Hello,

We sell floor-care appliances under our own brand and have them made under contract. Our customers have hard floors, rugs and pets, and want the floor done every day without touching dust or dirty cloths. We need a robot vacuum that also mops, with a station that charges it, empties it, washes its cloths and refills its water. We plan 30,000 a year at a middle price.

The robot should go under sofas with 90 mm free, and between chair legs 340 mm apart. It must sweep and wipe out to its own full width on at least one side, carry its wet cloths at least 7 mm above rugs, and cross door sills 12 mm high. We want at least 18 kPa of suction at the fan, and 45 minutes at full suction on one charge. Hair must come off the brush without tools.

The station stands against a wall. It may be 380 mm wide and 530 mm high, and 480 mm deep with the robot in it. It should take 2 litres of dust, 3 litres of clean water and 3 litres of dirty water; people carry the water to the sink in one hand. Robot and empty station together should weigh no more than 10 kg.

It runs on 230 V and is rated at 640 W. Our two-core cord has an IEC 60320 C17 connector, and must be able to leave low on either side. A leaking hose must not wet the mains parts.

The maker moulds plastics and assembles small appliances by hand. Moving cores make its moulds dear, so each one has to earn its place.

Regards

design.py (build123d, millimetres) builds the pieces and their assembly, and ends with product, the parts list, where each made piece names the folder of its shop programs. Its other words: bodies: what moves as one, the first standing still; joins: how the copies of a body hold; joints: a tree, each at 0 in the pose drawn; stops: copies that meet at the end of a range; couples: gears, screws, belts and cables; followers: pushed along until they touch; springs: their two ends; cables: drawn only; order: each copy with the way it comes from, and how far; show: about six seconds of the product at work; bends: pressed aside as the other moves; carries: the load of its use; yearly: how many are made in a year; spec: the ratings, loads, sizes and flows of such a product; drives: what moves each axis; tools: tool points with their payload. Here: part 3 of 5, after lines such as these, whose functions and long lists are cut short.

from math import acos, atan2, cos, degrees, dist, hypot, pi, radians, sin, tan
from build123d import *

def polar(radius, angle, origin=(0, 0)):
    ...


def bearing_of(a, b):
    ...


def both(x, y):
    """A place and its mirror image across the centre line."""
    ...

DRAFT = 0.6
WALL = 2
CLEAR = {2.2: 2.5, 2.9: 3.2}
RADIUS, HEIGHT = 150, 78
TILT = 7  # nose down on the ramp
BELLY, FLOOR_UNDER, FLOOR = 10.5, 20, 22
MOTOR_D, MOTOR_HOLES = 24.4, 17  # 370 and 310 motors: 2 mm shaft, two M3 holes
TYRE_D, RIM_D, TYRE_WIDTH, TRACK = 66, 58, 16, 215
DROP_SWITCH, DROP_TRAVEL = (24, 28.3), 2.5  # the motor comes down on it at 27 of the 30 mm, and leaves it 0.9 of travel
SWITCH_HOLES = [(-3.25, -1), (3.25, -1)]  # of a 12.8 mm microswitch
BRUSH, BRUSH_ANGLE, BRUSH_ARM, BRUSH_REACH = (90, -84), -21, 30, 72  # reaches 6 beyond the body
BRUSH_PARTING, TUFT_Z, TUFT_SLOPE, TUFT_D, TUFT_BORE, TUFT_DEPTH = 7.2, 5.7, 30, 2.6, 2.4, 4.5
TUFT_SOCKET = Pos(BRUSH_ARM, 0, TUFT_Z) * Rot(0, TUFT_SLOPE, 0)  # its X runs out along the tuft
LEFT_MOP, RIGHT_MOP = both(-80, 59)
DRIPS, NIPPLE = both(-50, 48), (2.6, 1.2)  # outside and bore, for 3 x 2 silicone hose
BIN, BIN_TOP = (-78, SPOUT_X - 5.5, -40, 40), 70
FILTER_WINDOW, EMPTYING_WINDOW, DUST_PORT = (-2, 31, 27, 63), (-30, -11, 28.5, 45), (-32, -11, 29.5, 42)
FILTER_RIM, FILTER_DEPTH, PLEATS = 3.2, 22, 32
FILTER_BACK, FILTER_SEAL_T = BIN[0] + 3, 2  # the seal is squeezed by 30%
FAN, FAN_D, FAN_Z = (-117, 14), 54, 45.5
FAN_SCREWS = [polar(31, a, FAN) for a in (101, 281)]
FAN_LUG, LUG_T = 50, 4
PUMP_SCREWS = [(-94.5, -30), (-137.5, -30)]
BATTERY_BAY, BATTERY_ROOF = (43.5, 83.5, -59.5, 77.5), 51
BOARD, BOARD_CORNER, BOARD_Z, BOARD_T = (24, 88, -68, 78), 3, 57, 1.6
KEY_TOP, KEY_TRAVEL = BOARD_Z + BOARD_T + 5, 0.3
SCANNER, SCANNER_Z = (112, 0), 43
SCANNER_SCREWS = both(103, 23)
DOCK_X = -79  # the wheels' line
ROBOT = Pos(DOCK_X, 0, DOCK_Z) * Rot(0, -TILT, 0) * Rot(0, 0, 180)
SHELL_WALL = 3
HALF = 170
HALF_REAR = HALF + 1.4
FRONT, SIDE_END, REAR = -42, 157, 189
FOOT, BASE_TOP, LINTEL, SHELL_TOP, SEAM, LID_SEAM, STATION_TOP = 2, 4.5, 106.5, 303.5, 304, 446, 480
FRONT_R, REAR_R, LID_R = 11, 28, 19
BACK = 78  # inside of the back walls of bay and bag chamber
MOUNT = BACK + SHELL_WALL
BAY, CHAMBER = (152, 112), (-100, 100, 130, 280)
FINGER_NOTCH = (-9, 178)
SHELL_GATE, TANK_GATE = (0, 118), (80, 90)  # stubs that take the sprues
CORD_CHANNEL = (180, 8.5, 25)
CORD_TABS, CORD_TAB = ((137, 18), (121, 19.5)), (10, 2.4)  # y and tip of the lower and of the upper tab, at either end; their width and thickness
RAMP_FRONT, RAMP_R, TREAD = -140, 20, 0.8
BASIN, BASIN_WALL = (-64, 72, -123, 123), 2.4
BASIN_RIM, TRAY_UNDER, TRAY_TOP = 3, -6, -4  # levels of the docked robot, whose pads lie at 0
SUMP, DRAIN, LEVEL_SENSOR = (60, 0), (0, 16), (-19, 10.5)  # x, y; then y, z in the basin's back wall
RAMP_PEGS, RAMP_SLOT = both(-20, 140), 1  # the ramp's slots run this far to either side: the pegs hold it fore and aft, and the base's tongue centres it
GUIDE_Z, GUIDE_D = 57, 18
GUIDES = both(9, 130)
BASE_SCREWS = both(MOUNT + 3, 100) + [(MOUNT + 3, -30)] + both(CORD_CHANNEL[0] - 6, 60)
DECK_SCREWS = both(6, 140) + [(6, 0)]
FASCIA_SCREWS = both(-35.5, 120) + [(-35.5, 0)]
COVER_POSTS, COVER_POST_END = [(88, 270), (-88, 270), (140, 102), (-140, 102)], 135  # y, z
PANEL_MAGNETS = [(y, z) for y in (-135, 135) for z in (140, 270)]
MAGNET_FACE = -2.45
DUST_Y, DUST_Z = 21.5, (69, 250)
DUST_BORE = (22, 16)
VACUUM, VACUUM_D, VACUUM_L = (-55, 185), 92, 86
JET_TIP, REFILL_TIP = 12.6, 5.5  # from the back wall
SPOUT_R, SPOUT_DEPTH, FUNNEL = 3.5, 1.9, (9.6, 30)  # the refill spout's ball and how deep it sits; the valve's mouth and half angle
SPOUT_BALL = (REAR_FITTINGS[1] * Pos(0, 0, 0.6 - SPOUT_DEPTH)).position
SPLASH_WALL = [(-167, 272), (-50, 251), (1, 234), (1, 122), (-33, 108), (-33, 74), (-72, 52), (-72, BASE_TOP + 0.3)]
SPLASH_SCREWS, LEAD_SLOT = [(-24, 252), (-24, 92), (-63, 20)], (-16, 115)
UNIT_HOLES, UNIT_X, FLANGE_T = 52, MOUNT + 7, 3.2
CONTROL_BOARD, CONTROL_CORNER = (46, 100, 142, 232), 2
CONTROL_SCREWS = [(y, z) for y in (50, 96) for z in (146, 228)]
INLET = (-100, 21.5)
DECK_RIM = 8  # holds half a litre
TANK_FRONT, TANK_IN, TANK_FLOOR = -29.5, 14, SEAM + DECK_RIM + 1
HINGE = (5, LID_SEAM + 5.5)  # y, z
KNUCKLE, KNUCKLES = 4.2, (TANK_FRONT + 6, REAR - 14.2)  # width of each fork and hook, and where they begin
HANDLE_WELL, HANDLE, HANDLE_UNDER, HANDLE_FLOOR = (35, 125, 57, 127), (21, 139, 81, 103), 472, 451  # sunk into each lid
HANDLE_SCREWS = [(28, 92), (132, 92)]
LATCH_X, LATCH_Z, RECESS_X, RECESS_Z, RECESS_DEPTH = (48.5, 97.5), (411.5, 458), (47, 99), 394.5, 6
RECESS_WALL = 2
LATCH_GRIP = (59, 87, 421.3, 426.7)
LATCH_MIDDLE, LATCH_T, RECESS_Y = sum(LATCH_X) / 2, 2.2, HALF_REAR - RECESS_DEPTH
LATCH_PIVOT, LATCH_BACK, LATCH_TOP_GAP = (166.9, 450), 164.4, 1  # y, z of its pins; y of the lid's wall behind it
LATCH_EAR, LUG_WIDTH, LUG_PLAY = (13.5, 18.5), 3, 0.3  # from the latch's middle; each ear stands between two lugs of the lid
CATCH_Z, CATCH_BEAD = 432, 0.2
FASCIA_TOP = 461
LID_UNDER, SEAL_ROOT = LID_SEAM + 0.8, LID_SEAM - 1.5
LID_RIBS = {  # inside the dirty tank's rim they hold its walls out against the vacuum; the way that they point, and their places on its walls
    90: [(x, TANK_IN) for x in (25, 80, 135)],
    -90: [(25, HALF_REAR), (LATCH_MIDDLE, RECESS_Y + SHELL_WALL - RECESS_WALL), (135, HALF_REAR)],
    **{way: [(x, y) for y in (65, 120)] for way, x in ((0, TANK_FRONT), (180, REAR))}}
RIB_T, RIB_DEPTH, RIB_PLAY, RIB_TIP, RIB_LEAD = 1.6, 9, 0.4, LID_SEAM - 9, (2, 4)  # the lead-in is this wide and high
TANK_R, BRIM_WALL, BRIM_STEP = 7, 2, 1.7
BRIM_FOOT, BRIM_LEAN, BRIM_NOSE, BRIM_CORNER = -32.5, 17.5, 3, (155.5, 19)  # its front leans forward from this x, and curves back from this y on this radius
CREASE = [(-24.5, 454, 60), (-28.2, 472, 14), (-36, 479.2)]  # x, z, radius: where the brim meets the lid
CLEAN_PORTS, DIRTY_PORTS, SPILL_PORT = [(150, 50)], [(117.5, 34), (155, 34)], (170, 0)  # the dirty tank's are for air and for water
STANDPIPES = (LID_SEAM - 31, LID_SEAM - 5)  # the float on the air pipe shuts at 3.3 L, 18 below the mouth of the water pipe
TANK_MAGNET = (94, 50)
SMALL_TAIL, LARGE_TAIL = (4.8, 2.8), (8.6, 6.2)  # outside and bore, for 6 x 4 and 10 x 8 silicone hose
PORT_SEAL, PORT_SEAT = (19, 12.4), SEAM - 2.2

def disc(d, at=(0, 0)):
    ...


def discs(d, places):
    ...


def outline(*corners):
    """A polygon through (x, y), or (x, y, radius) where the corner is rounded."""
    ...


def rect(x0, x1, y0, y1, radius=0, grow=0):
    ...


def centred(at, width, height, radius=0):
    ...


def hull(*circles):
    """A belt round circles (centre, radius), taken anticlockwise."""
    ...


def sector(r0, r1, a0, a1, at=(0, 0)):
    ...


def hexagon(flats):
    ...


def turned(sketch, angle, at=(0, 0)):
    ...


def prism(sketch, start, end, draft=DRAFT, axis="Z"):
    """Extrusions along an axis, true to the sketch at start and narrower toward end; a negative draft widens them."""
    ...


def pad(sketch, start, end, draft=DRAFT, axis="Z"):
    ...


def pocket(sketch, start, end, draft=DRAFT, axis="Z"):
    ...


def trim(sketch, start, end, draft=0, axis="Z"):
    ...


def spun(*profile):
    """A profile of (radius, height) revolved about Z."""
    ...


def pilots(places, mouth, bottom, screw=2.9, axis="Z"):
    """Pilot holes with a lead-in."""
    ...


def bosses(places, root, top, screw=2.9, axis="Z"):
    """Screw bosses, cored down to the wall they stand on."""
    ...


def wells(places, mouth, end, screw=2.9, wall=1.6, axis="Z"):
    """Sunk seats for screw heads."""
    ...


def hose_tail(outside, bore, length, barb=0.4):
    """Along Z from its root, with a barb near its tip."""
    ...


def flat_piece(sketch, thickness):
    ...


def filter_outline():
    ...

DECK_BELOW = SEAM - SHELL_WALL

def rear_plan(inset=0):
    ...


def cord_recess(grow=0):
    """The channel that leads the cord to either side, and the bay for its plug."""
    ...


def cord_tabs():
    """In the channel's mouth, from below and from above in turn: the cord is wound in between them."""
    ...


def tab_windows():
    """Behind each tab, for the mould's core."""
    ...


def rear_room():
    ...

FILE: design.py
def make_rear_cover():
    channel_x = CORD_CHANNEL[0]
    with BuildPart() as part:
        pad(rear_plan(), 0, 310, 0)
        trim(rect(-200, 200, FOOT, DECK_BELOW), SIDE_END, 200, 0.6, "X")
        add(rear_room(), mode=Mode.SUBTRACT)
        ribs = prism([rect(y0, y1, z - 0.9, z + 0.9) for y0, y1, z in ((-150, -4, 140), (6, 150, 140), (-150, -66, 60), (-50, 150, 60))], REAR - 1, REAR - 12, axis="X")  # the splash wall passes between them
        add([rib & prism(rear_plan(1), 0, 310, 0)[0] for rib in ribs])
        pad([rect(y - 3.2, y + 3.2, BASE_TOP, BASE_TOP + 10) for _, y in BASE_SCREWS[3:]], REAR - 2, BASE_SCREWS[3][0] - 3, axis="X")
        channel = prism(cord_recess(), channel_x, 200, -5, "X")[0]
        add(channel.fillet(2, channel.edges().group_by(Axis.X)[0].filter_by(Axis.Y).sort_by(Axis.Z)[:3]), mode=Mode.SUBTRACT)
        add(tab_windows(), mode=Mode.SUBTRACT)
        pad(cord_tabs(), REAR - CORD_TAB[1], REAR, 0, "X")
        pilots(BASE_SCREWS[3:], BASE_TOP, BASE_TOP + 9)
        wells(COVER_POSTS, REAR - 0.5, COVER_POST_END, wall=2, axis="X")
        pad([centred((y, 294.5), 14, 5, 2) for y in (-120, 120)], REAR - 1, REAR + 1.5, 10, "X")  # keep it off the wall
        vents = [centred((y, 160 + 6 * k), 54, 3, 1.4) for y in (-87, -29, 29, 87) for k in range(12)]
        pocket(vents, REAR - SHELL_WALL, REAR, 0, "X")
        pocket(centred(INLET, 27.2, 19.8, 2), channel_x - SHELL_WALL, channel_x, 0, "X")  # IEC 60320 C18 snap-in inlet
    return part.part


def splash_section(low, high, line=SPLASH_WALL):
    """Between two levels over the middle of the splash wall; its wet side is up."""
    ways = [bearing_of(a, b) for a, b in zip(line, line[1:])]
    turns = [(a, (b - a + 180) % 360 - 180) for a, b in zip(ways[:1] + ways, ways + ways[-1:])]
    wet, dry = ([polar(level / cos(radians(turn / 2)), a + turn / 2 + 90, p) for p, (a, turn) in zip(line, turns)] for level in (high, low))
    return outline(*wet, *dry[::-1])


def make_splash_seal():
    """A sheet on the splash wall's roof. It overhangs the edges, where the walls all round squeeze it."""
    edge = SHELL_WALL - 0.4
    plan = outline((edge, edge - HALF), (SIDE_END, edge - HALF_REAR), (REAR - edge, edge + 0.35 - HALF_REAR, REAR_R - edge), (REAR - edge, 10), (MOUNT - 0.4, 10), (MOUNT - 0.4, CHAMBER[0] - edge + 0.8), (edge, CHAMBER[0] - edge))
    with BuildPart() as part:
        for end in (0, REAR):
            pad(splash_section(-1, 3.75, [(-186.5, 275.5), SPLASH_WALL[1], (-11, 238)]), UNIT_X, end, 0.51, "X")
        for end in (-5, REAR + 5):
            pocket(splash_section(-3, 1.75, [(-206, 279), *SPLASH_WALL[1:3]]), UNIT_X, end, 0.51, "X")  # it lies on the roof
        trim(plan, 200, 300)
        pocket(rect(UNIT_X - 0.5, UNIT_X + FLANGE_T + 0.5, -34, -19), 230, 260, 0)  # round the ear of the upper screw
    return part.part


def make_splash_wall():
    """Roofs and walls off the mains parts from every hose and port."""
    with BuildPart() as part:
        for end in (REAR - SHELL_WALL - 0.4, MOUNT + 0.2):
            pad(splash_section(-1.75, 1.75), UNIT_X, end, 0.51, "X")
        pad(splash_section(-1.75, 1.75) & rect(-HALF, CHAMBER[0] - 2.7, 240, SEAM), UNIT_X, SHELL_WALL + 0.4, 0.51, "X")  # beside the bag chamber the roof runs on to the front wall
        pocket(rect(REAR - REAR_R, 200, -180, -100) - rear_plan(SHELL_WALL + 0.3), 250, 290, 0)  # follows the rear cover's corner
        pad([hull((p, 4.5), ((p[0] - 4.6, p[1] + lean), 4.4)) for p, lean in zip(SPLASH_SCREWS, (-4.6, 0, 0))], UNIT_X, UNIT_X + FLANGE_T, 0, "X")
        pocket(discs(CLEAR[2.9], SPLASH_SCREWS), UNIT_X, UNIT_X + FLANGE_T, 0, "X")
        pocket(centred(LEAD_SLOT, 12, 16), 128, REAR, -DRAFT, "X")  # the low-voltage leads come up through this overhang
        pocket(rect(-80, -60, 0, CORD_CHANNEL[2] + 4.5), CORD_CHANNEL[0] - SHELL_WALL - 0.4, REAR, -DRAFT, "X")
    return part.part


def ramp_plane(level):
    """All that lies above this level of the docked robot."""
    return ROBOT * Solid.make_box(600, 600, 100, Plane((-300, -300, level)))


def basin_holes(end):
    return prism([disc(9.5, DRAIN), disc(8.1, LEVEL_SENSOR)], BASIN[1] - BASIN_WALL - 0.5, end, 0, "X")

def make_station_base():
    """Floor, and the basin in which the pads are washed."""
    with BuildPart() as basin:
        pad(rect(*BASIN, 45), BASE_TOP, 40)
        pocket(rect(*BASIN, 45 - BASIN_WALL, -BASIN_WALL), BASE_TOP, 40, -DRAFT)
        pad([rect(0.2, 2.6, s * (BASIN[3] - 1.5), s * (BAY[0] - 1.2)) for s in (1, -1)], BASE_TOP, 20)
        add([ramp_plane(BASIN_RIM), *basin_holes(BASIN[1] + 1)], mode=Mode.SUBTRACT)
        add(ramp_plane(-TREAD) & prism(rect(BASIN[0] - 1, BASIN[0] + 34, -BASIN[3] - 1, BASIN[3] + 1), 0, 40, -3)[0], mode=Mode.SUBTRACT)  # lets the robot's tail roller and its lifted pads in
        props = [centred((x, y), 10, 2) for x in (-38, 40) for y in (-98, -16, 16, 98)] + [centred((0, s * LEFT_MOP[1]), 10, 2) for s in (1, -1)]
        add([prop - ramp_plane(TRAY_UNDER) for prop in prism(props, BASE_TOP, 30)])  # the wash tray lies on these
    with BuildPart() as part:
        inside = HALF - SHELL_WALL - 0.3
        plate = rect(0, SIDE_END + 1, -inside, inside) + (rear_plan(SHELL_WALL + 0.4) & rect(SIDE_END, 200, -inside, inside)) + rect(*BASIN, 45.1, 0.1) + rect(-28, 1, -147, 147, 4)
        pad(plate, BASE_TOP, FOOT, 0)
        add(basin.part)
        pad(discs(7, RAMP_PEGS), BASE_TOP, 12, 2)
        pocket(discs(3.6, RAMP_PEGS), FOOT, 10, 2)
        pad([rect(MOUNT + 8, 175, y - 0.9, y + 0.9) for y in (-130, -45, 30, 130)], BASE_TOP, BASE_TOP + 3.5)
        dam = SPLASH_WALL[-1][0] - 3
        pad(rect(MOUNT + 0.4, CORD_CHANNEL[0] - SHELL_WALL - 0.5, dam - 0.9, dam + 0.9), BASE_TOP, BASE_TOP + 8)  # laps the splash wall's foot
        pocket(discs(5, [(130, y) for y in (-58, 0, 80)]), FOOT, BASE_TOP, 0)  # what leaks on the wet side runs out here
        pad(disc(20, SUMP), FOOT, FOOT - 1.4, 30)
        pocket(disc(16, SUMP), BASE_TOP, BASE_TOP - 1.5, 30)
        pad(discs(9, GUIDES), GUIDE_Z - 5.2, BASE_TOP, -DRAFT)
        pad(discs(5.8, GUIDES), GUIDE_Z - 5.2, GUIDE_Z + 5.2, 0.5)
        pocket(discs(6, GUIDES), FOOT, GUIDE_Z - 8)
        pilots(GUIDES, GUIDE_Z + 5.2, GUIDE_Z - 5)
        pocket(discs(6, BASE_SCREWS), FOOT, FOOT + 1, 0)
        pocket(discs(CLEAR[2.9], BASE_SCREWS), FOOT, BASE_TOP, 0)
    return part.part


def make_wash_tray():
    """Sunk inside the basin's wall, square to the docked robot and in its frame. It strains the water, and lifts out to be rinsed."""
    robot_x = lambda x, level: (DOCK_X - x - level * sin(radians(TILT))) / cos(radians(TILT))
    x0, x1, half = robot_x(BASIN[1] - BASIN_WALL, TRAY_UNDER) + 0.4, robot_x(BASIN[0] + BASIN_WALL, TRAY_TOP) - 0.4, BASIN[3] - BASIN_WALL - 0.3
    with BuildPart() as part:
        pad(rect(x0, x1, -half, half, 45 - BASIN_WALL), TRAY_UNDER, TRAY_TOP, 0)
        pad([rect(x0 + 6, x1 - 0.1, y - 0.8, y + 0.8) for y in (-3, 3)], TRAY_TOP, -TREAD, 3)  # rails for the tail roller
        for at in (LEFT_MOP, RIGHT_MOP):
            pad([turned(rect(9, 50, -1, 1), 45 * k, at) for k in range(8)], TRAY_TOP, 0, 5)  # scrub the pad
            pocket([turned(rect(18, 46, -0.8, 0.8), 22.5 + 45 * k, at) for k in range(8)], TRAY_UNDER, TRAY_TOP, 0)
        pocket([rect(x1 - 11, x1 - 2.5, s * y - 0.8, s * y + 0.8) for y in range(10, 80, 11) for s in (1, -1)], TRAY_UNDER, TRAY_TOP, 0)  # along its low edge
    return part.part


def ramp_reliefs():
    """Under the ramp: between its feet, and over the base's tongue."""
    return prism(outline((-46, 0), (-32, FOOT), (-9, FOOT), (-8.9, 0)), -200, 200, 0, "Y") + prism(rect(-29, 1, -147.5, 147.5), 0, BASE_TOP)


def make_ramp():
    slots = lambda width: [hull(((x, y - RAMP_SLOT), width / 2), ((x, y + RAMP_SLOT), width / 2)) for x, y in RAMP_PEGS]
    with BuildPart() as part:
        plan = lambda inset: outline((RAMP_FRONT + inset, -HALF + inset, RAMP_R - inset), (-0.4 - inset, -HALF + inset), (-0.4 - inset, HALF - inset), (RAMP_FRONT + inset, HALF - inset, RAMP_R - inset)) - rect(*BASIN, 45.6 + inset, 0.6 + inset)
        pad(plan(0), 0, 30)
        add(ramp_plane(-TREAD), mode=Mode.SUBTRACT)
        pocket(outline((RAMP_FRONT - 1, 0.9), (RAMP_FRONT + 6, 5.4), (RAMP_FRONT - 1, 5.4)), -200, 200, 0, "Y")
        hollow = prism(plan(2.2), 0, 30)[0].cut(ramp_plane(-TREAD - 2.2))
        ribs = prism([rect(-150, -35, y - 0.8, y + 0.8) for y in (-150, -116, -99, -50, 0, 50, 99, 116, 150)] + [rect(x - 0.8, x + 0.8, -180, 180) for x in (-100, -79)], 30, 0, 0.5)
        add(hollow.cut(*ribs, *prism(slots(10.6), 30, BASE_TOP)), mode=Mode.SUBTRACT)
        pocket(slots(7.3), BASE_TOP, 15, 2)
        add(ramp_reliefs(), mode=Mode.SUBTRACT)
        treads = [rect(x - 1.1, x + 1.1, s * (TRACK / 2 - 17), s * (TRACK / 2 + 17)) for s in (1, -1) for x in range(-12, 53, 4)]
        chocks = [rect(10.9, 15.7, s * (TRACK / 2 - 3), s * (TRACK / 2 + 12)) for s in (1, -1)]  # keep the robot from rolling off its contacts
        add([ROBOT * rib for rib in prism(treads, -TREAD - 0.3, 0, 20) + prism(chocks, -TREAD - 0.3, 2.4, 25)])
    return part.part


def front_plan(inset=0, rear=0):
    return outline((rear, -HALF + inset), (rear, HALF - inset), (FRONT + inset, HALF - inset - 0.45, FRONT_R - inset), (FRONT + inset, -HALF + inset + 0.45, FRONT_R - inset))


def panel_room():
    return prism(front_plan(SHELL_WALL, 1), 100, 310, 0)[0] & prism(rect(-200, 200, LINTEL + SHELL_WALL, 330), 1, -50, 0.51, "X")[0]


def finger_notches():
    x, z = FINGER_NOTCH
    return prism(outline((x, 310), (x, z, 7), (1, z - 0.1), (1, 310)), -200, 200, 0, "Y")[0]


def make_front_panel():
    with BuildPart() as part:
        pad(front_plan(0, -0.3), 100, 310, 0)
        trim(rect(-200, 200, LINTEL, SHELL_TOP), 0, -50, 0.51, "X")
        add([panel_room(), finger_notches()], mode=Mode.SUBTRACT)
        inside = FRONT + SHELL_WALL
        pad(rect(*CHAMBER, 15.2, 5.2) - rect(*CHAMBER, 12.8, 2.8), inside, -2.1, axis="X")  # shuts the bag chamber
        pad([rect(-103, 103, z - 0.8, z + 0.8) for z in (160, 190, 220, 250)] + [rect(y - 0.8, y + 0.8, 127, 283) for y in (-50, 0, 50)], inside, inside + 3, axis="X")
        pad(discs(10.6, PANEL_MAGNETS), MAGNET_FACE - 0.05, inside, -DRAFT, "X")
        pocket(discs(8.1, PANEL_MAGNETS), MAGNET_FACE, MAGNET_FACE - 3, 0, "X")
        pocket(discs(6.8, PANEL_MAGNETS), MAGNET_FACE - 3, inside, axis="X")
    return part.part


def chamber_gasket_outline():
    return rect(*CHAMBER, 17.5, 7.5) - rect(*CHAMBER, 10.5, 0.5)


def vacuum_mount_outline():
    return disc(70) - disc(44)


def make_chamber_gasket():
    return flat_piece(chamber_gasket_outline(), 3)


def make_vacuum_mount():
    return flat_piece(vacuum_mount_outline(), 5)


def make_port_seal():
    """Soft enough for a tank's own weight."""
    return flat_piece(disc(PORT_SEAL[0]) - disc(PORT_SEAL[1]), 3)


DECK_PORTS = CLEAN_PORTS + [(x, -y) for x, y in DIRTY_PORTS]


def deck_tray(inset):
    front, rear, half = TANK_FRONT + inset, REAR - inset, HALF_REAR - inset
    return outline((front, -half, 8 - inset), (rear, -half, REAR_R - inset), (rear, half, REAR_R - inset), (front, half, 8 - inset))


def make_tank_deck():
    """Caps the walls all round. Its rim, inside the tanks' skirts, keeps a spill and leads it to the basin."""
    tails = list(zip(DECK_PORTS + [SPILL_PORT], (SMALL_TAIL, SMALL_TAIL, LARGE_TAIL, SMALL_TAIL)))
    with BuildPart() as part:
        cap = outline((0, -HALF), (SIDE_END, -HALF_REAR), (SIDE_END, HALF_REAR), (0, HALF)) + rear_plan()
        pad(cap + (front_plan(SHELL_WALL + 0.4, 1) & rect(-50, 200, -HALF, HALF, 0, -SHELL_WALL - 0.4)), SEAM, DECK_BELOW, 0)
        pad([deck_tray(4.9) - deck_tray(6.7), *(disc(9.6, p) - disc(6.4, p) for p in DECK_SCREWS)], SEAM, SEAM + DECK_RIM)
        pad([rect(MOUNT + 3, 172, y - 0.9, y + 0.9) for y in (-120, -70, -20, 20, 70, 120)] + [rect(x - 0.9, x + 0.9, -155, 155) for x in (105, 130)], DECK_BELOW, DECK_BELOW - 10)
        pad([rect(TANK_FRONT + 45, REAR - 30, s * (TANK_IN - 2.2), s * (TANK_IN - 0.4)) for s in (1, -1)], SEAM, SEAM + 6, 3)
        pad([rect(RECESS_X[0] + 0.6, RECESS_X[1] - 0.6, s * 153.6, s * 155.4) for s in (1, -1)], SEAM, SEAM + DECK_RIM + 6, 1)  # locate the tanks
        pad(discs(PORT_SEAL[0] + 2.6, DECK_PORTS) + [disc(10, SPILL_PORT)], DECK_BELOW, DECK_BELOW - 1.5, 0)
        add([Pos(*p, DECK_BELOW - 1.5) * Rot(180, 0, 0) * hose_tail(*size, 13.5, 0.2) for p, size in tails])
        pocket([disc(PORT_SEAL[0] + 0.2, p) - disc(PORT_SEAL[1] - 0.2, p) for p in DECK_PORTS], SEAM, PORT_SEAT, 0)
        pocket([disc(bore + 2.8, p) for p, (_, bore) in tails], SEAM, DECK_BELOW, 0)
        pocket([disc(bore, p) for p, (_, bore) in tails], DECK_BELOW - 1.5, DECK_BELOW, 0)
        pad([centred(p, 8, 1) for p in CLEAN_PORTS], DECK_BELOW, SEAM, 0)
        pad(discs(1.8, CLEAN_PORTS), DECK_BELOW, SEAM + 4.5)  # lifts the poppet of the tank's valve
        pocket(discs(6.4, DECK_SCREWS), SEAM, SEAM - 1, 0)
        pocket(discs(CLEAR[2.9], DECK_SCREWS + FASCIA_SCREWS), SEAM, DECK_BELOW, 0)
    return part.part


FASCIA_END = TANK_FRONT - 0.8


def fascia_side():
    return prism(outline((FRONT - 1, SEAM), (FASCIA_END, SEAM), (FASCIA_END, LID_SEAM + 6, 12), (FRONT + SHELL_WALL, FASCIA_TOP), (FRONT - 1, FASCIA_TOP - 0.1)), -200, 200, 0, "Y")[0]


def make_fascia():
    """Stands on the deck, in front of both tanks."""
    with BuildPart() as part:
        pad(front_plan(0, FASCIA_END), SEAM, FASCIA_TOP, 0)
        add(fascia_side(), mode=Mode.INTERSECT)
        pocket(front_plan(SHELL_WALL, 0), SEAM, FASCIA_TOP, 0)
        pad([rect(y - 0.8, y + 0.8, SEAM + 9, LID_SEAM) for y in (-120, -60, 0, 60, 120)], FRONT + 1, FASCIA_END - 0.5, axis="X")
        pad([rect(y - 3, y + 3, SEAM, SEAM + 10) for _, y in FASCIA_SCREWS], FRONT + 1, FASCIA_SCREWS[0][0] + 3, axis="X")
        pilots(FASCIA_SCREWS, SEAM, SEAM + 9)
    return part.part


def tank_plan(inset=0):
    front, rear, inner, outer = TANK_FRONT + inset, REAR - inset, TANK_IN + inset, HALF_REAR - inset
    return outline((front, inner, TANK_R - inset), (rear, inner, TANK_R - inset), (rear, outer, REAR_R - inset), (front, outer, TANK_R - inset))


def latch_bulge(grow=0):
    return rect(RECESS_X[0], RECESS_X[1], RECESS_Y, 190, 3, RECESS_WALL + grow)


def latch_recess():
    """With a blend round its floor."""
    recess = prism(rect(*RECESS_X, RECESS_Z, LID_SEAM + 20, 8), RECESS_Y, HALF_REAR + 20, -8, "Y")[0]
    return recess.fillet(2.4, recess.edges().group_by(Axis.Y)[0])


def seal_seat(grow=0):
    return tank_plan(1.5 - grow) - latch_bulge(-1 - grow)


def tank(ports):
    """The far tank, open above."""
    floor = TANK_FLOOR + SHELL_WALL
    hinge_y, hinge_z = HINGE
    with BuildPart() as part:
        pad(tank_plan(), LID_SEAM, SEAM, 0.51)
        room = prism(tank_plan(SHELL_WALL), LID_SEAM, floor, 0.51)[0]
        add(room.cut(*prism(latch_bulge(), LID_SEAM, floor, -0.51), *prism(rect(RECESS_X[0], RECESS_X[1], 153.5, 190, 3, 1.7), RECESS_Z, floor, -0.51)), mode=Mode.SUBTRACT)
        pocket(seal_seat(), LID_SEAM, LID_SEAM - 3, 0)
        pocket(tank_plan(3.9), SEAM, TANK_FLOOR)
        pocket([rect(x, x + 18, TANK_IN - 2, TANK_IN + 9) for x in (TANK_FRONT + 4.2, REAR - 22.2)], SEAM, TANK_FLOOR)  # the deck's rim and a spill pass here
        pocket(rect(*RECESS_X, 153, HALF_REAR - 3.95, 2), SEAM, RECESS_Z - RECESS_WALL, 0.51)
        add(latch_recess(), mode=Mode.SUBTRACT)
        catch = [(0, 0), (1.5, 0), (2, -CATCH_BEAD), (2.5, -CATCH_BEAD), (3.3, 0.7), (3.3, 2.4), (0, 2.6)]  # its ramp draws the lid down on the seal, and its bead keeps the latch shut
        pad(outline(*((RECESS_Y + y, CATCH_Z + z) for y, z in catch)), *LATCH_GRIP[:2], 0, "X")
        for x in KNUCKLES:  # each knuckle is a fork from above and a hook from below, so that no side core is needed
            pad(rect(hinge_y - 4, TANK_IN + 1, LID_SEAM - 3.6, LID_SEAM), x, x + KNUCKLE, 0, "X")
            pad(rect(hinge_y - 4, hinge_y + 4, LID_SEAM, hinge_z + 1) - rect(hinge_y - 1.6, hinge_y + 1.6, hinge_z - 1.6, hinge_z + 5, 1.5), x, x + KNUCKLE, 0, "X")
            hook = outline((hinge_y - 4, hinge_z + 1.6), (hinge_y + 1.6, hinge_z + 1.6, 1.5), (hinge_y + 1.6, LID_SEAM - 3.6), (TANK_IN + 1, LID_SEAM - 3.6), (TANK_IN + 1, LID_SEAM), (hinge_y + 4.2, LID_SEAM), (hinge_y + 4.2, hinge_z + 4, 3.5), (hinge_y - 4, hinge_z + 4, 1.5))
            pad(hook, x + KNUCKLE, x + 2 * KNUCKLE, 0, "X")
            pad(outline((hinge_y + 1.6, LID_SEAM - 3.6), (TANK_IN + 1, LID_SEAM - 13), (TANK_IN + 1, LID_SEAM - 3.6)), x + KNUCKLE - 1, x + KNUCKLE + 1, 0, "X")  # gusset
        pad([*discs(19, ports), disc(4.4, TANK_GATE), disc(11.6, TANK_MAGNET)], SEAM, TANK_FLOOR, -DRAFT)
        pocket(disc(8.1, TANK_MAGNET), SEAM, SEAM + 3.2, 0)
        pocket(disc(6.8, TANK_MAGNET), SEAM + 3.2, TANK_FLOOR)
        if len(ports) > 1:  # standpipes for air and dirty water
            for port, top in zip(ports, STANDPIPES):
                pad(disc(16.5, port), floor, top, 0.51)
                pocket(disc(11.9, port), SEAM, top, 0.51)
        else:
            pad(discs(16, ports), floor, floor + 2, 0)
            pocket(discs(11.1, ports), floor + 2, SEAM, -0.51)  # for the outlet valve
    return part.part


def make_clean_tank():
    return tank(CLEAN_PORTS)


def make_dirty_tank():
    return mirror(tank(DIRTY_PORTS), Plane.XZ)


def tank_mouth(inset):
    return tank_plan(inset) - latch_bulge(inset - SHELL_WALL)


def make_clean_tank_seal():
    """Wedged into the tank's rim; the lid bends its thin lip over."""
    with BuildPart() as part:
        pad(seal_seat(0.2) - tank_mouth(SHELL_WALL + 1.5), LID_SEAM - 3, SEAL_ROOT, 0)
        pad(tank_mouth(2.15) - tank_mouth(2.85), SEAL_ROOT, LID_UNDER + 0.5, 0)
    return part.part


def rib_places():
    """On the inside of the far tank's wall, with X pointing away from it."""
    return [Pos(*at) * Rot(0, 0, way) * Pos(SHELL_WALL, 0) for way, row in LID_RIBS.items() for at in row]


def make_dirty_tank_seal():
    notch = rect(0.1, RIB_DEPTH, -RIB_T / 2 - 1.5, RIB_T / 2 + 1.5)
    with BuildPart() as part:
        add(make_clean_tank_seal())
        pocket([place * notch for place in rib_places()], LID_SEAM - 3, SEAL_ROOT, 0)  # the lid's ribs pass through its foot
    return mirror(part.part, Plane.XZ)


def lid_body(inset, front, inner):
    """The lid's outside, or with an inset its room."""
    plan = outline((front, inner), (REAR - inset, inner), (REAR - inset, HALF_REAR - inset, REAR_R - inset), (front, HALF_REAR - inset))
    body = prism(plan, LID_UNDER, STATION_TOP - inset)[0]
    rim = [e for e in body.edges().group_by(Axis.Z)[-1] if e.center().X > front + 1 and e.center().Y > inner + 1]
    return body.fillet(LID_R - inset, rim)


def brim_body(inset=0):
    """The brim's outside, or with an inset its room."""
    (y, radius), inner, side, low, top = BRIM_CORNER, 0.5 + inset, HALF_REAR - inset, LID_UNDER + inset, STATION_TOP - inset
    plan = outline((inset, -5), (40, -5), (40, y + radius - inset), (inset, y + radius - inset, radius - inset))
    front = Pos(BRIM_FOOT, 0, LID_UNDER) * Rot(0, -BRIM_LEAN, 0) * prism(plan, -20, 60, 0)[0]
    section = outline((inner, low), (side, low), (side - 0.35, top, LID_R - inset), (inner, top))
    return prism(section, CREASE[0][0] + 5, FRONT - 5, DRAFT, "X")[0] & front


def brim_space():
    """All ahead of the crease, less the lid's front wall, which bears on the seal."""
    foot, tip, low, high = CREASE[0][0], CREASE[-1][0], LID_UNDER - 20, STATION_TOP + 20
    ahead = prism(outline((foot, low), *CREASE, (tip, high), (FRONT - 20, high), (FRONT - 20, low)), -20, 200, 0, "Y")[0]
    return ahead.cut(*prism(rect(TANK_FRONT, 0, -30, HALF_REAR, TANK_R - BRIM_STEP, -BRIM_STEP), LID_UNDER, STATION_TOP, 0))


def brim_coring():
    """Under the lid's overhang, inside the brim."""
    return prism(rect(0.5 + BRIM_WALL, HALF_REAR - 13, STATION_TOP - 14, STATION_TOP - SHELL_WALL - 0.4), TANK_FRONT + BRIM_STEP, FRONT, -DRAFT, "X")[0]


def lid_recess():
    return rect(LATCH_X[0] - 0.6, LATCH_X[1] + 0.6, LID_SEAM - 20, LATCH_Z[1] + LATCH_TOP_GAP, 8.6)


def latch_lugs():
    """From x to x: the two outer lugs, then the two inner ones."""
    inner, outer = LATCH_EAR[0] - LUG_PLAY - LUG_WIDTH, LATCH_EAR[1] + LUG_PLAY
    return [sorted((LATCH_MIDDLE + s * x, LATCH_MIDDLE + s * (x + LUG_WIDTH))) for x in (outer, inner) for s in (1, -1)]


def lug_slots():
    """The inner lugs are open below, so that the mould's core forms them."""
    y, z = LATCH_PIVOT
    return [prism(outline((y - 1.1, LID_UNDER), (y + 1.1, LID_UNDER), (y + 1.05, z + 1.05, 1), (y - 1.05, z + 1.05, 1)), *span, 0, "X")[0] for span in latch_lugs()[2:]]


def lid_room():
    return lid_body(SHELL_WALL, TANK_FRONT + SHELL_WALL, -5)


def hinge_corner():
    """What the lid leaves free to turn about its pins."""
    return prism(rect(-1, HINGE[0], LID_SEAM, HINGE[1]) - disc(2 * (HINGE[0] - 0.5), HINGE), -50, 200, 0, "X")[0]


def tank_lid():
    pivot_y, pivot_z = LATCH_PIVOT
    with BuildPart() as part:
        add(lid_body(0, FRONT, 0.5))
        add([brim_space(), brim_coring()], mode=Mode.SUBTRACT)
        room = lid_room()
        walls = prism([rect(-60, 200, TANK_IN + 1.3, 190) - tank_plan(3.6), latch_bulge(1.1)], LID_UNDER, STATION_TOP, -0.5)  # the seal's lip bears on them all round
        knuckles = prism([rect(TANK_FRONT, TANK_FRONT + 5.5, -6, TANK_IN + 2), rect(REAR - 5, REAR, -6, TANK_IN + 2)], LID_UNDER, STATION_TOP, -0.5)
        add(room.cut(*walls, *knuckles), mode=Mode.SUBTRACT)
        webs = prism([rect(*span, LATCH_BACK - 1, 190) for span in latch_lugs()], LATCH_Z[1] + LATCH_TOP_GAP, STATION_TOP, -DRAFT)
        add((room & prism(rect(RECESS_X[0] - 0.6, RECESS_X[1] + 0.6, LATCH_BACK, 190, 2.3), LID_UNDER, STATION_TOP)[0]).cut(*webs), mode=Mode.SUBTRACT)
        pocket(lid_recess(), pivot_y, HALF_REAR + 1, 0, "Y")
        lug = outline((LATCH_BACK - 1, LID_UNDER), (pivot_y + 2.1, LID_UNDER), (pivot_y + 2.1, pivot_z + 2.1, 2), (LATCH_BACK - 1, pivot_z + 2.3))
        for span in latch_lugs():
            pad(lug, *span, 0, "X")
        for span in latch_lugs()[:2]:  # the outer lugs are open outward, and carry the latch's pull
            pocket(rect(pivot_y - 1.05, HALF_REAR, pivot_z - 1.05, pivot_z + 1.05, 1), *span, 0, "X")
            pocket(rect(pivot_y + 0.8, HALF_REAR, pivot_z, pivot_z + 3), *span, 0, "X")
        add(lug_slots(), mode=Mode.SUBTRACT)
        add(hinge_corner(), mode=Mode.SUBTRACT)
        for plan, floor in ((HANDLE_WELL, HANDLE_FLOOR), (HANDLE, HANDLE_UNDER)):
            pad(rect(*plan, 4 + SHELL_WALL, SHELL_WALL), STATION_TOP - SHELL_WALL, floor - SHELL_WALL, 1)
        for plan, floor in ((HANDLE_WELL, HANDLE_FLOOR), (HANDLE, HANDLE_UNDER)):
            pocket(rect(*plan, 4), STATION_TOP, floor, 1)
        pocket(discs(CLEAR[2.9], HANDLE_SCREWS), HANDLE_UNDER, HANDLE_UNDER - SHELL_WALL, 0)
        pocket(disc(2.95, HINGE), TANK_FRONT - 1, TANK_FRONT + 7, 0, "X")
        pocket(disc(2.95, HINGE), REAR - 7, REAR + 1, 0, "X")
    return part.part


def make_clean_tank_lid():
    with BuildPart() as part:
        add(tank_lid())
        pocket(disc(1.5, (150, 24)), STATION_TOP, STATION_TOP - SHELL_WALL, 0)  # lets air in as the pump draws
    return part.part


def make_dirty_tank_lid():
    section, (wide, high) = rect(RIB_PLAY, RIB_DEPTH, -RIB_T / 2, RIB_T / 2), RIB_LEAD
    lead_in = prism(outline((RIB_PLAY, RIB_TIP + high), (RIB_PLAY, RIB_TIP), (RIB_PLAY + wide, RIB_TIP)), -RIB_T, RIB_T, 0, "Y")
    within = lid_body(1, FRONT, 0.5)
    with BuildPart() as part:
        add(tank_lid())
        add([rib & within for rib in prism([place * section for place in rib_places()], LID_UNDER, STATION_TOP, -0.51)])
        with Locations(rib_places()):
            add(prism(section, LID_UNDER, RIB_TIP, 0.51)[0].cut(*lead_in))
    return mirror(part.part, Plane.XZ)


def make_clean_tank_brim():
    """The lid's full, curved lip. It is hollow, so it is moulded apart and bonded on along the crease"""
    with BuildPart() as part:
        add(brim_body())
        skin = [f for f in part.faces() if 0 < -f.normal_at().X < 0.1 and f.center().Y > 1 and f.center().Z > LID_UNDER + 1]  # side, upper edge and top
        fillet([e for f in skin for e in f.edges() if e.bounding_box().max.X < CREASE[0][0] + 4], BRIM_NOSE)
        add(brim_body(BRIM_WALL), mode=Mode.SUBTRACT)
        add(brim_space(), mode=Mode.INTERSECT)
        add(hinge_corner(), mode=Mode.SUBTRACT)
    return part.part


def make_dirty_tank_brim():
    return mirror(make_clean_tank_brim(), Plane.XZ)


def make_tank_handle():
    """A channel that bridges the well in a lid, flush with its top."""
    with BuildPart() as part:
        pad(rect(*HANDLE, 3.6, -0.4), HANDLE_UNDER, STATION_TOP, 1)
        fillet(part.edges().group_by(Axis.Z)[-1], 1.5)
        pocket(rect(*HANDLE, 1.2, -2.8), HANDLE_UNDER, STATION_TOP - 2.4, 1)
        bosses(HANDLE_SCREWS, STATION_TOP - 2.4, HANDLE_UNDER)
    return part.part


def latch_pin_hole():
    return disc(1.95, (LATCH_PIVOT[1], LATCH_PIVOT[0] - RECESS_Y))


def make_latch():
    """A flip catch, seen from outside, about its middle; Z points out of the tank. It hangs on two pins in the lid, and its hook snaps under the tank's catch."""
    face, back, (pivot_y, pivot_z) = RECESS_DEPTH, RECESS_DEPTH - LATCH_T, LATCH_PIVOT
    (x0, x1, z0, z1), half = LATCH_GRIP, LATCH_X[1] - LATCH_MIDDLE
    x0, x1, ear_tip = x0 - LATCH_MIDDLE, x1 - LATCH_MIDDLE, pivot_y - RECESS_Y - 2.2
    with BuildPart() as part:
        pad(outline((1.5 - half, LATCH_Z[0], 8), (half - 1.5, LATCH_Z[0], 8), (half, LATCH_Z[1], 8), (-half, LATCH_Z[1], 8)), back, face, 1.5)
        fillet(part.edges().group_by(Axis.Z)[-1], 0.8)
        pad(rect(x0, x1, z0, z1, 3.8, 1.3), back, back - 1.4, 5)
        pocket(rect(x0, x1, z0, z1, 2.6), face, back, 5)
        pad(rect(x0, x1, z0, z1, 0.9, -1.7), back, face, 5)
        hook = [(-CATCH_BEAD, back), (-CATCH_BEAD, 1.9), (0, 1.4), (0, 0.7), (-0.7, 0), (-2, 0), (-3, back)]  # its tip stops on the tank's wall
        pad(outline(*((CATCH_Z + z, out) for z, out in hook)), x0 + 2, x1 - 2, 0, "X")
        for s in (1, -1):
            pad(outline((pivot_z - 2.5, back), (pivot_z - 2.2, ear_tip, 2.1), (pivot_z + 2.2, ear_tip, 2.1), (pivot_z + 2.5, back)), s * LATCH_EAR[0], s * LATCH_EAR[1], 0, "X")
        pocket(latch_pin_hole(), -half, half, 0, "X")
    return part.part


def duct_path(inset):
    """A U in x and z, about the middle between the two dust ports."""
    reach, high = (DUST_Z[1] - DUST_Z[0]) / 2, DUST_BORE[1] / 2 + 3.7 - inset
    x0, x = MOUNT - inset, MOUNT + 24
    return outline((x0, -reach - high), (x + high, -reach - high, 14 + high), (x + high, reach + high, 14 + high), (x0, reach + high), (x0, reach - high), (x - high, reach - high, 14 - high), (x - high, high - reach, 14 - high), (x0, high - reach))


def make_dust_duct_half():
    """Two are welded face to face."""
    deep = DUST_BORE[0] / 2 + 3.7
    with BuildPart() as part:
        pad(duct_path(0), 0, deep)
        pocket(duct_path(1.8), 0, deep - 1.8)
        trim(rect(MOUNT + 0.2, 200, -200, 200), 0, deep, DRAFT)
        pad((duct_path(1) - duct_path(1.8)) & rect(MOUNT + 4, 200, 0.2, 200), 0, -1, 3)  # each half's tongue lies in the other's rebate
        pocket(duct_path(0.95) & rect(MOUNT + 3.8, 200, -200, 0), 0, 1.1, 3)
    return part.part


def cuff_body(wall):
    """A sleeve on the dust port's spigot, which flares toward the robot."""
    section = centred((DUST_Y, DUST_Z[0]), DUST_BORE[0] + 3.2 + 2 * wall, DUST_BORE[1] + 3.2 + 2 * wall, 4.6 + wall)
    return prism(section, BACK - 5, BACK, 0, "X")[0].fuse(*prism(section, BACK - 5, BACK - 22, -8, "X"))


def docked_skirt():
    """The robot's skirt, less what it bends the cuff's lip aside."""
    return ROBOT * spun((0, 0), (RADIUS - 0.6, 0), (RADIUS - 0.6, 80), (0, 80))


def make_dust_cuff():
    """Thin rubber bell that the robot backs against, and that the suction draws tight on its skirt."""
    with BuildPart() as part:
        add(cuff_body(1.1))
        add([cuff_body(0), docked_skirt()], mode=Mode.SUBTRACT)
    return part.part


def casing_notch():
    """Where the vacuum motor's lead leaves its casing."""
    return prism(turned(rect(44, 55, -3, 3), 247.5), VACUUM_L - 2, VACUUM_L + 9.4, -DRAFT)[0]


def make_vacuum_casing():
    """A cup over the vacuum motor, along Z."""
    start, end = UNIT_X - MOUNT, VACUUM_L + 7.2
    ears = [polar(58, a) for a in (90, 235, 305)]
    with BuildPart() as part:
        pad(disc(VACUUM_D + 10), start, end + 2.2)
        pad([hull((p, 4.5), ((p[0] * 0.8, p[1] * 0.8), 7)) for p in ears], start, start + FLANGE_T, 0)
        pocket(disc(VACUUM_D + 5.6), start, end)
        pad(disc(74) - disc(70.4), end, end - 3)
        pocket([sector(39.5, 45.5, a + 5, a + 40) for a in range(0, 360, 45)] + [disc(12)], end, end + 2.2, 0)  # exhaust
        add(casing_notch(), mode=Mode.SUBTRACT)
        pocket(discs(CLEAR[2.9], ears), start, start + FLANGE_T, 0)
    return part.part


def nozzle(*jet):
    """Along Z, into the bay; bonded into the back wall, with a barb for its hose behind it."""
    with BuildPart() as part:
        add(spun((1.4, -13), (2.2, -13), (2.85, -10), (2.4, -9.6), (2.4, -3.4), (3, -3), (3, 0), (4.5, 0), (4.5, 1.5), *jet))
    return part.part


def make_nozzle():
    return nozzle((2.8, 1.5), (2.4, JET_TIP - 1.1), (2, JET_TIP), (1.15, JET_TIP))


def make_refill_nozzle():
    return nozzle((2.4, 1.5), (2.4, 3.6), (2.7, 3.9), (2.2, REFILL_TIP), (1.2, REFILL_TIP))


def make_refill_spout():
    """Stretched over the refill nozzle. Its ball finds the funnel of the robot's valve, and its soft neck presses it in with 2 N."""
    ball = BACK - SPOUT_BALL.X
    with BuildPart() as part:
        add(spun((2.25, 1.5), (3.9, 1.5), (3.9, REFILL_TIP), (SPOUT_R, REFILL_TIP + 1), (SPOUT_R, ball), (0, ball), (0, REFILL_TIP), (2.25, REFILL_TIP)))
        with Locations((0, 0, ball)):
            Sphere(SPOUT_R, arc_size1=0, align=(Align.CENTER, Align.CENTER, Align.MIN))
        add(spun((0, 5), (2.25, 5), (2.1, ball - 2), (1.2, ball), (1.2, ball + 4), (0, ball + 4)), mode=Mode.SUBTRACT)
    return part.part


def make_guide_roller():
    with BuildPart() as part:
        add(spun((3.05, -5), (4.8, -5), (4.9, -1), (7, -1), (7.1, -5), (GUIDE_D / 2 - 0.4, -5), (GUIDE_D / 2, 0), (GUIDE_D / 2 - 0.4, 5), (7.1, 5), (7, 1), (4.9, 1), (4.8, 5), (3.05, 5)))
    return part.part


LEAF_T, LEAF_WIDTH, LEAF_R = 0.3, 8, 2
LEAF_BENDS = (36, -72)
LEAF_LEGS = (12, 32.5, 7)  # corner to corner


def leaf_line():
    """The middle of the strip: down the wall from above its screw, out to the robot, and back."""
    points, heading = [(-5, LEAF_T / 2)], 0
    for leg, bend in zip(LEAF_LEGS, (*LEAF_BENDS, 0)):
        points.append(polar(leg, heading, points[-1]))
        heading += bend
    return points


def make_contact_leaf():
    """About its screw: X runs down the wall, Z into the bay."""
    line, turns, sides = leaf_line(), (0, *LEAF_BENDS, 0), []
    for s in (1, -1):
        heading, side = 0, []
        for point, turn in zip(line, turns):
            corner = polar(LEAF_T / 2 / cos(radians(turn / 2)), heading + turn / 2 + 90 * s, point)
            side.append((*corner, (LEAF_R if turn * s > 0 else LEAF_R + LEAF_T) if turn else 0))
            heading += turn
        sides.append(side)
    with BuildPart() as part:
        pad(outline(*sides[0], *sides[1][::-1]), -LEAF_WIDTH / 2, LEAF_WIDTH / 2, 0, "Y")
        pocket(disc(CLEAR[2.9]), 0, LEAF_T, 0)
    return part.part


def make_control_board():
    with BuildPart() as part:
        pad(rect(*CONTROL_BOARD, CONTROL_CORNER) - discs(CLEAR[2.9], CONTROL_SCREWS), 0, BOARD_T, 0)
    return part.part


# Bought parts
def make_tapping_screw(d, length):
    head, high = 1.9 * d, 0.83 * d
    return spun((0, -length), (0.1 * d, -length), (d / 2, 0.8 * d - length), (d / 2, 0), (head / 2, 0), (head / 2, 0.58 * high), (head / 3, high), (0, high)).cut(*prism([centred((0, 0), d, 0.25 * d), centred((0, 0), 0.25 * d, d)], high, high / 2, 0))


def make_machine_screw(d, length, head, high):
    return spun((0, -length), (0.4 * d, -length), (d / 2, 0.12 * d - length), (d / 2, 0), (head / 2, 0), (head / 2, high / 2), (0.3 * head, high), (0, high))


def make_dowel(d, length):
    return spun((0, 0), (0.4 * d, 0), (d / 2, 0.1 * d), (d / 2, length - 0.1 * d), (0.4 * d, length), (0, length))


def make_ring(bore, outside, width):
    return flat_piece(disc(outside) - disc(bore) if bore else disc(outside), width)


def make_snap_ring(bore, wire):
    """Its gap toward +X. The wire is drawn six-sided."""
    return Solid.revolve(Plane.XZ * Pos((bore + wire) / 2, 0) * hexagon(wire), 320, Axis.Z).rotate(Axis.Z, 20)


def make_motor(length, encoder=False):
    """Face on z = 0, shaft toward -z."""
    with BuildPart() as part:
        add(spun((0, 0), (MOTOR_D / 2, 0, 0.8), (MOTOR_D / 2, length), (3.2, length), (3.2, length + 1.6), (0, length + 1.6)))
        pad(disc(6.4), 0, -1.4, 0)
        if encoder:
            pad(disc(20), length + 0.8, length + 1.8, 0)
            pad(disc(12), length + 1.8, length + 4, 0)
        pad([centred((9, 0), 2, 0.5), centred((-9, 0), 2, 0.5)], length, length + 2, 0)
        pocket(disc(2.1), -1.4, length, 0)
        pocket(discs(3, both(0, MOTOR_HOLES / 2)), 0, 3.5, 0)
    return part.part


def make_motor_shaft(length):
    return prism(disc(2), -5, length - 0.1, 0)[0]


def make_gearmotor():
    """N20 size: face on z = 0, shaft toward -z."""
    with BuildPart() as part:
        pad(centred((0, 0), 12, 10), 0, 9, 0)
        pad(disc(12) & centred((0, 0), 12, 10), 9, 24, 0)
        pad([centred((0, 0), 12, 10, 2)], 24, 25, 0)  # encoder
        pad(disc(9), 25, 27.5, 0)
        pad(disc(4), 0, -0.7, 0)
        pocket(disc(3.1), -0.7, 8, 0)
        pocket(discs(1.6, [(4.5, 0), (-4.5, 0)]), 0, 2.6, 0)
    return part.part


def make_gearmotor_shaft():
    with BuildPart() as part:
        pad(disc(3), 7.9, -2, 0)
        pad(disc(3) & rect(-2, 2, -2, 1), -2, -10, 0)
    return part.part

def make_tuft(radius, rise, spread):
    """Along X, from the brush's axis. Free, it splays straight down to 22 below its root; the floor bends it on this radius until it rises at this angle, and its layers part by this one."""
    root = polar(-0.5, -TUFT_SLOPE, (BRUSH_ARM, TUFT_Z))
    mouth = polar(1, -TUFT_SLOPE, root)
    centre = polar(radius, 90 - TUFT_SLOPE, mouth)
    middle, knee = (polar(radius, a - 90, centre) for a in ((rise - TUFT_SLOPE) / 2, rise))
    with BuildLine(Plane.XZ) as path:
        Line(root, mouth)
        ThreePointArc(mouth, middle, knee)
        Line(knee, polar((BRUSH_REACH - knee[0]) / cos(radians(rise)), rise, knee))
    strand = Solid.sweep(TUFT_SOCKET * Plane.YZ.offset(-0.5).location * centred((0, 0), 0.56, 0.56), path.wire())
    with BuildPart() as part:
        add(TUFT_SOCKET * prism(disc(TUFT_D), 0.8, -TUFT_DEPTH, 0, "X")[0])
        for layer, count in enumerate((2, 3, 4, 3, 2)):  # its bristles, in fourteen square strands that fan out
            for y in (0.6 * (k - (count - 1) / 2) for k in range(count)):
                fanned = strand.rotate(Axis((root[0], 0, root[1]), (0, 1, 0)), -spread * layer).rotate(Axis((root[0], 0, 0), (0, 0, 1)), 4.5 * y)
                add(TUFT_SOCKET * Pos(0, y, 0.42 * (layer - 2)) * TUFT_SOCKET.inverse() * fanned)
    return part.part


def make_battery():
    x0, x1, y0, y1 = BATTERY_BAY
    return prism(centred(((x0 + x1) / 2, BELLY + WALL + 19), 38, 38, 9), y0 + 1, y1 - 1, 0, "Y")[0]


def make_fan():
    with BuildPart() as part:
        pad(disc(FAN_D, FAN) + rect(FAN[0] + 14, FAN[0] + 26, FAN[1], FAN[1] + 30), FAN_Z, FAN_Z + 17, 0)
        pad(disc(30, FAN), FAN_Z + 17, FAN_Z + 23, 0)
        pad([hull((p, 3.6), (polar(25, bearing_of(FAN, p), FAN), 5)) for p in FAN_SCREWS], FAN_LUG, FAN_LUG + LUG_T, 0)
        pocket([disc(FAN_D - 3, FAN) + rect(FAN[0] + 15.5, FAN[0] + 24.5, FAN[1], FAN[1] + 31)], FAN_Z + 1.5, FAN_Z + 15.5, 0)
        pocket(disc(22, FAN), FAN_Z, FAN_Z + 2, 0)
        pocket(disc(3.1, FAN), FAN_Z + 15, FAN_Z + 22, 0)
        pocket(discs(CLEAR[2.9], FAN_SCREWS), FAN_LUG, FAN_LUG + LUG_T, 0)
    return part.part


def make_impeller(d, high, shaft, reach):
    with BuildPart() as part:
        pad(disc(d), high - 1.2, high, 0)
        pad([turned(turned(rect(0, 0.27 * d, -0.4, 0.4), 35, (d / 4, 0)), 40 * k) for k in range(9)], 0, high - 1.2, 0)
        pad(disc(shaft), high, high + reach, 0)
    return part.part


def make_scanner_base():
    with BuildPart() as part:
        pad(disc(44, SCANNER), SCANNER_Z, SCANNER_Z + 10, 0)
        pad([hull((p, 3.6), (polar(18, bearing_of(SCANNER, p), SCANNER), 5)) for p in SCANNER_SCREWS], SCANNER_Z, SCANNER_Z + 2, 0)
        pocket(discs(6, SCANNER_SCREWS), SCANNER_Z + 2, SCANNER_Z + 10, 0)
        pocket(discs(CLEAR[2.9], SCANNER_SCREWS), SCANNER_Z, SCANNER_Z + 2, 0)
        pocket(disc(8.1, SCANNER), SCANNER_Z + 2, SCANNER_Z + 10, 0)
    return part.part


def make_scanner_head():
    with BuildPart() as part:
        add(spun((0, 2.1), (4, 2.1), (4, 10.5), (19, 10.5), (19, 25, 2), (0, 25)))
        pocket(discs(7, [(-5, 18), (5, 18)]), 20, 15, 0, "X")
    return part.part


def make_nose_sensor():
    with BuildPart() as part:
        pad(centred((0, 0), 8, 26, 1), 0, 5, 0)
        pocket(disc(CLEAR[2.9]), 0, 5, 0)
        pocket(discs(3, [(-9, 2.5), (9, 2.5)]), 4, 3, 0, "X")
    return part.part


def make_wall_sensor():
    with BuildPart() as part:
        pad(centred((0, 0), 14, 8, 1) - disc(CLEAR[2.2]), -5, 0, 0)
        pocket(discs(3, [(-4, -2.5), (4, -2.5)]), -4, -3, 0, "Y")
    return part.part


def make_battery_socket():
    """Snaps up into its cut-out."""
    with BuildPart() as part:
        pad(centred((0, 0), 10, 6.8), -6, 11, 0)
        pad(centred((0, 0), 12, 6.8), -1.2, 0, 0)
        pad([outline((s * 5, WALL + 0.05), (s * 5.6, WALL + 0.05), (s * 5, WALL + 4)) for s in (1, -1)], -1.5, 1.5, 0, "Y")
        pocket(centred((0, 0), 8.8, 4), -6, 2, 0)
    return part.part


def make_cliff_sensor():
    with BuildPart() as part:
        pad(centred((0, 0), 8, 14, 1), FLOOR_UNDER - 1.4, FLOOR + 7, 0)
        pad(centred((0, 0), 8.8, 15.4, 1), FLOOR, FLOOR + 1, 0)
        pad([outline((s * 7, FLOOR_UNDER - 1.4), (s * 7.5, FLOOR_UNDER - 0.2), (s * 7.5, FLOOR_UNDER), (s * 7, FLOOR_UNDER)) for s in (1, -1)], -2, 2, 0, "X")
        pocket([centred((0, s * 5.6), 9, 1) for s in (1, -1)], FLOOR_UNDER - 1.4, FLOOR - 0.1, 0)
    return part.part


def make_bump_sensor():
    with BuildPart() as part:
        pad(rect(-3, 5, -3, 3), -1.5, 0, 0)
        pad(rect(4, 13, -5, 5) - rect(7, 14, -1.7, 1.7), -6, 0, 0)
        pocket(disc(CLEAR[2.2]), -1.5, 0, 0)
    return part.part


def make_drop_switch():
    with BuildPart() as part:
        pad(centred((0, 0), 12.8, 6.4) - discs(2, SWITCH_HOLES), -2.9, 2.9, 0)
        pocket(rect(-1.45, 1.45, 1.9 - DROP_TRAVEL, 2.4), -1.95, 1.95, 0)
        pocket(rect(-1.05, 1.05, 2, 3.2), -1.55, 1.55, 0)
    return part.part


def make_drop_switch_plunger():
    """Out while the wheel bears the robot."""
    with BuildPart() as part:
        pad(rect(-1.4, 1.4, 1.9, 2.4), -1.9, 1.9, 0)
        pad(outline((-1, 2.4), (1, 2.4), (1, 7.1, 0.8), (-1, 7.1, 0.8)), -1.5, 1.5, 0)
    return part.part


def make_tact_switch():
    with BuildPart() as part:
        pad(centred((0, 0), 6, 6), 0, 3.5, 0)
        pocket(disc(4.7), 2 - KEY_TRAVEL, 3, 0)
        pocket(disc(3.6), 3, 3.5, 0)
    return part.part


def make_tact_switch_stem():
    with BuildPart() as part:
        pad(disc(4.6), 2, 3, 0)
        pad(disc(3.5), 3, 5, 0)
    return part.part


def make_wall_fitting(d, length, bore=0):
    """Bonded into a wall, up to its flange."""
    return spun((bore / 2, -length), (d / 2 - 0.5, -length), (d / 2, 0.5 - length), (d / 2, 0), (d / 2 + 1, 0), (d / 2 + 1, 0.6), (bore / 2, 0.6))


def make_refill_valve():
    """A funnel for the station's spout, the check valve behind it, and a hose tail to one side."""
    (mouth, half_angle), aslant = FUNNEL, Rot(0, 0, -40)
    with BuildPart() as part:
        add(spun((0, -10), (5.5, -10), (5.5, 0), (6.5, 0), (6.5, 0.6), (mouth / 2, 0.6), (1.7, 0.6 - (mouth / 2 - 1.7) / tan(radians(half_angle))), (1.7, -9.2), (0, -9.2)))
        add(aslant * Pos(0, 5, -8.3) * Rot(-90, 0, 0) * hose_tail(*NIPPLE, 6.5, 0.25))
        add(aslant * prism(disc(NIPPLE[1], (0, -8.3)), 0, 6, 0, "Y")[0], mode=Mode.SUBTRACT)
    return part.part


def make_dock_receiver():
    """Two eyes, one each side of a blade, tell left from right."""
    with BuildPart() as part:
        add(make_wall_fitting(8, 10))
        pocket(discs(2.8, both(0, 2)), 0.6, -2.5, 0)
    return part.part


def make_drain_elbow():
    """Its tail along Z from its flange, its mouth toward -X."""
    leg, reach = DRAIN[1] - BASE_TOP - 0.1, BASIN[1] - BASIN_WALL - SUMP[0]
    with BuildPart() as part:
        add(spun((0, -reach - 4.7), (4.7, -reach - 4.7), (4.7, -1), (6, -1), (6, 0), (4.7, 0), (4.7, 12), (0, 12)))
        add(Pos(0, 0, 12) * hose_tail(*LARGE_TAIL, 12, 0.35))
        pad(disc(LARGE_TAIL[0], (0, -reach)), 0, -leg, 0, "X")
        pocket(disc(LARGE_TAIL[1]), -reach - 3.4, 12, 0)
        pocket(disc(LARGE_TAIL[1] - 0.2, (0, -reach)), 0, -leg, 0, "X")
    return part.part


def make_level_sensor():
    with BuildPart() as part:
        add(make_wall_fitting(8, 7))
        add(spun((0, 0.6), (3, 0.6), (0.3, 3.3), (0, 3.3)))
    return part.part


def make_float_valve():
    """Sits on the air standpipe, and shuts it when the tank is full."""
    return spun((3.5, -8), (4.5, -8), (4.9, -7), (4.9, 0), (11, 0), (11, 12, 2), (3.5, 12))


def make_dosing_pump():
    (x0, y), (x1, _) = PUMP_SCREWS
    with BuildPart() as part:
        pad(disc(18, (y, FAN_LUG + 4)), x0 - 4.5, x1 + 18, 0, "X")
        pad(centred((y, FAN_LUG + 4), 19, 19, 4), x1 + 18, x1 + 4.5, 0, "X")
        pad(rect(x1 - 3.5, x0 + 3.5, y - 3.5, y + 3.5, 2) - discs(CLEAR[2.9], PUMP_SCREWS), FAN_LUG, FAN_LUG + LUG_T, 0)
        pad(discs(3, [(x1 + 11, FAN_LUG + 4 + z) for z in (-4, 4)]), y - 9, y - 13, 0, "Y")
    return part.part


def make_filter():
    """A wedge between the bin's wall and its rails. The mesh in front of its pleats is left out."""
    y0, y1, z0, z1 = FILTER_WINDOW
    back, front = FILTER_BACK, FILTER_BACK + FILTER_DEPTH
    with BuildPart() as part:
        pad(filter_outline(), back - 1, front + 1, 0, "X")
        trim(outline((back, FLOOR), (front, FLOOR), (front + 0.4, BIN_TOP), (back - 0.5, BIN_TOP)), y0 - 5, y1 + 5, 0, "Y")
        fold = [(back + (1 if k % 2 else FILTER_DEPTH - 7), y0 - 0.5 + k * (y1 - y0 + 1) / PLEATS) for k in range(PLEATS + 1)]
        pad(outline(*fold, *[(x + 6, y) for x, y in fold[::-1]]), z0 - 0.5, z1 + 0.5, 0)
    return part.part


def make_dust_bag():
    y0, y1, z0, z1 = CHAMBER
    at = (DUST_Y, DUST_Z[1])
    with BuildPart() as part:
        pad(rect(y0 + 7, y1 - 7, z0 + 1.2, z1 - 8, 16), FRONT + 7, BACK - 12, 0, "X")
        pocket(rect(y0 + 8, y1 - 8, z0 + 2.2, z1 - 9, 15), FRONT + 8, BACK - 13, 0, "X")
        pad(centred(at, 44, 36, 4), BACK - 15, BACK - 10, 0, "X")
        pocket(centred(at, DUST_BORE[0] + 3.3, DUST_BORE[1] + 3.3, 4.7), BACK - 15, BACK - 10, 0, "X")
    return part.part


def make_vacuum_motor():
    """Inlet on z = 0."""
    with BuildPart() as part:
        add(spun((20, -2.5), (22, -2.5), (22, 0), (VACUUM_D / 2, 0, 5), (VACUUM_D / 2, 34), (35, 34), (35, VACUUM_L), (22, VACUUM_L), (22, VACUUM_L + 2.5), (0, VACUUM_L + 2.5), (0, VACUUM_L - 3), (4.05, VACUUM_L - 3), (4.05, 24), (43, 24), (43, 3), (20, 3)))
        pocket([sector(36.5, 42, a, a + 30) for a in range(0, 360, 45)], 23, 34, 0)
    return part.part


def make_wall_unit(body, high, pitch, ports=0):
    """A unit on a flange with two screws."""
    with BuildPart() as part:
        pad(centred((0, 0), pitch + 8, 10, 3) - discs(CLEAR[2.9], [(-pitch / 2, 0), (pitch / 2, 0)]), 0, FLANGE_T, 0)
        pad(body, 0, high, 0)
        if ports:
            with Locations((0, 0, high)), PolarLocations(7, ports):
                add(hose_tail(*SMALL_TAIL, 8))
    return part.part


def make_dryer_fan():
    holes = [polar(16 * 2**0.5, 45 + 90 * k) for k in range(4)]
    with BuildPart() as part:
        pad(centred((0, 0), 40, 40, 3) - disc(37.6), 0, 3, 0)
        pad(disc(39.4) - disc(37.6), 3, 20, 0)
        pad([disc(20), *(turned(rect(9, 19.2, -2.5, 2.5), 360 * k / 7) for k in range(7))], 8, 17, 0)
        pocket(discs(CLEAR[2.9], holes), 0, 3, 0)
    return part.part


def make_mains_inlet():
    with BuildPart() as part:
        pad(centred((0, 0), 27, 19.6, 2), -17, 0, 0)
        pad(centred((0, 0), 30.5, 22.5, 2), 0, 2.5, 0)
        pad([outline((s * 13.4, -SHELL_WALL - 0.05), (s * 14.2, -SHELL_WALL - 0.05), (s * 13.4, -8)) for s in (1, -1)], -3, 3, 0, "Y")
        mouth = outline((-12.2, -8.1, 2), (12.2, -8.1, 2), (12.2, 3), (7, 8.1), (-7, 8.1), (-12.2, 3))
        pocket(mouth - [centred((x, -2), 2, 4) for x in (7, -7)], 2.5, -14.5, 0)
    return part.part


# Where things stand
def facing(origin, out, x_dir=None):
    """A place whose Z points along out."""
    return Plane(origin, x_dir=x_dir or ((0, 1, 0) if abs(out[0]) > 0.5 else (1, 0, 0)), z_dir=out).location
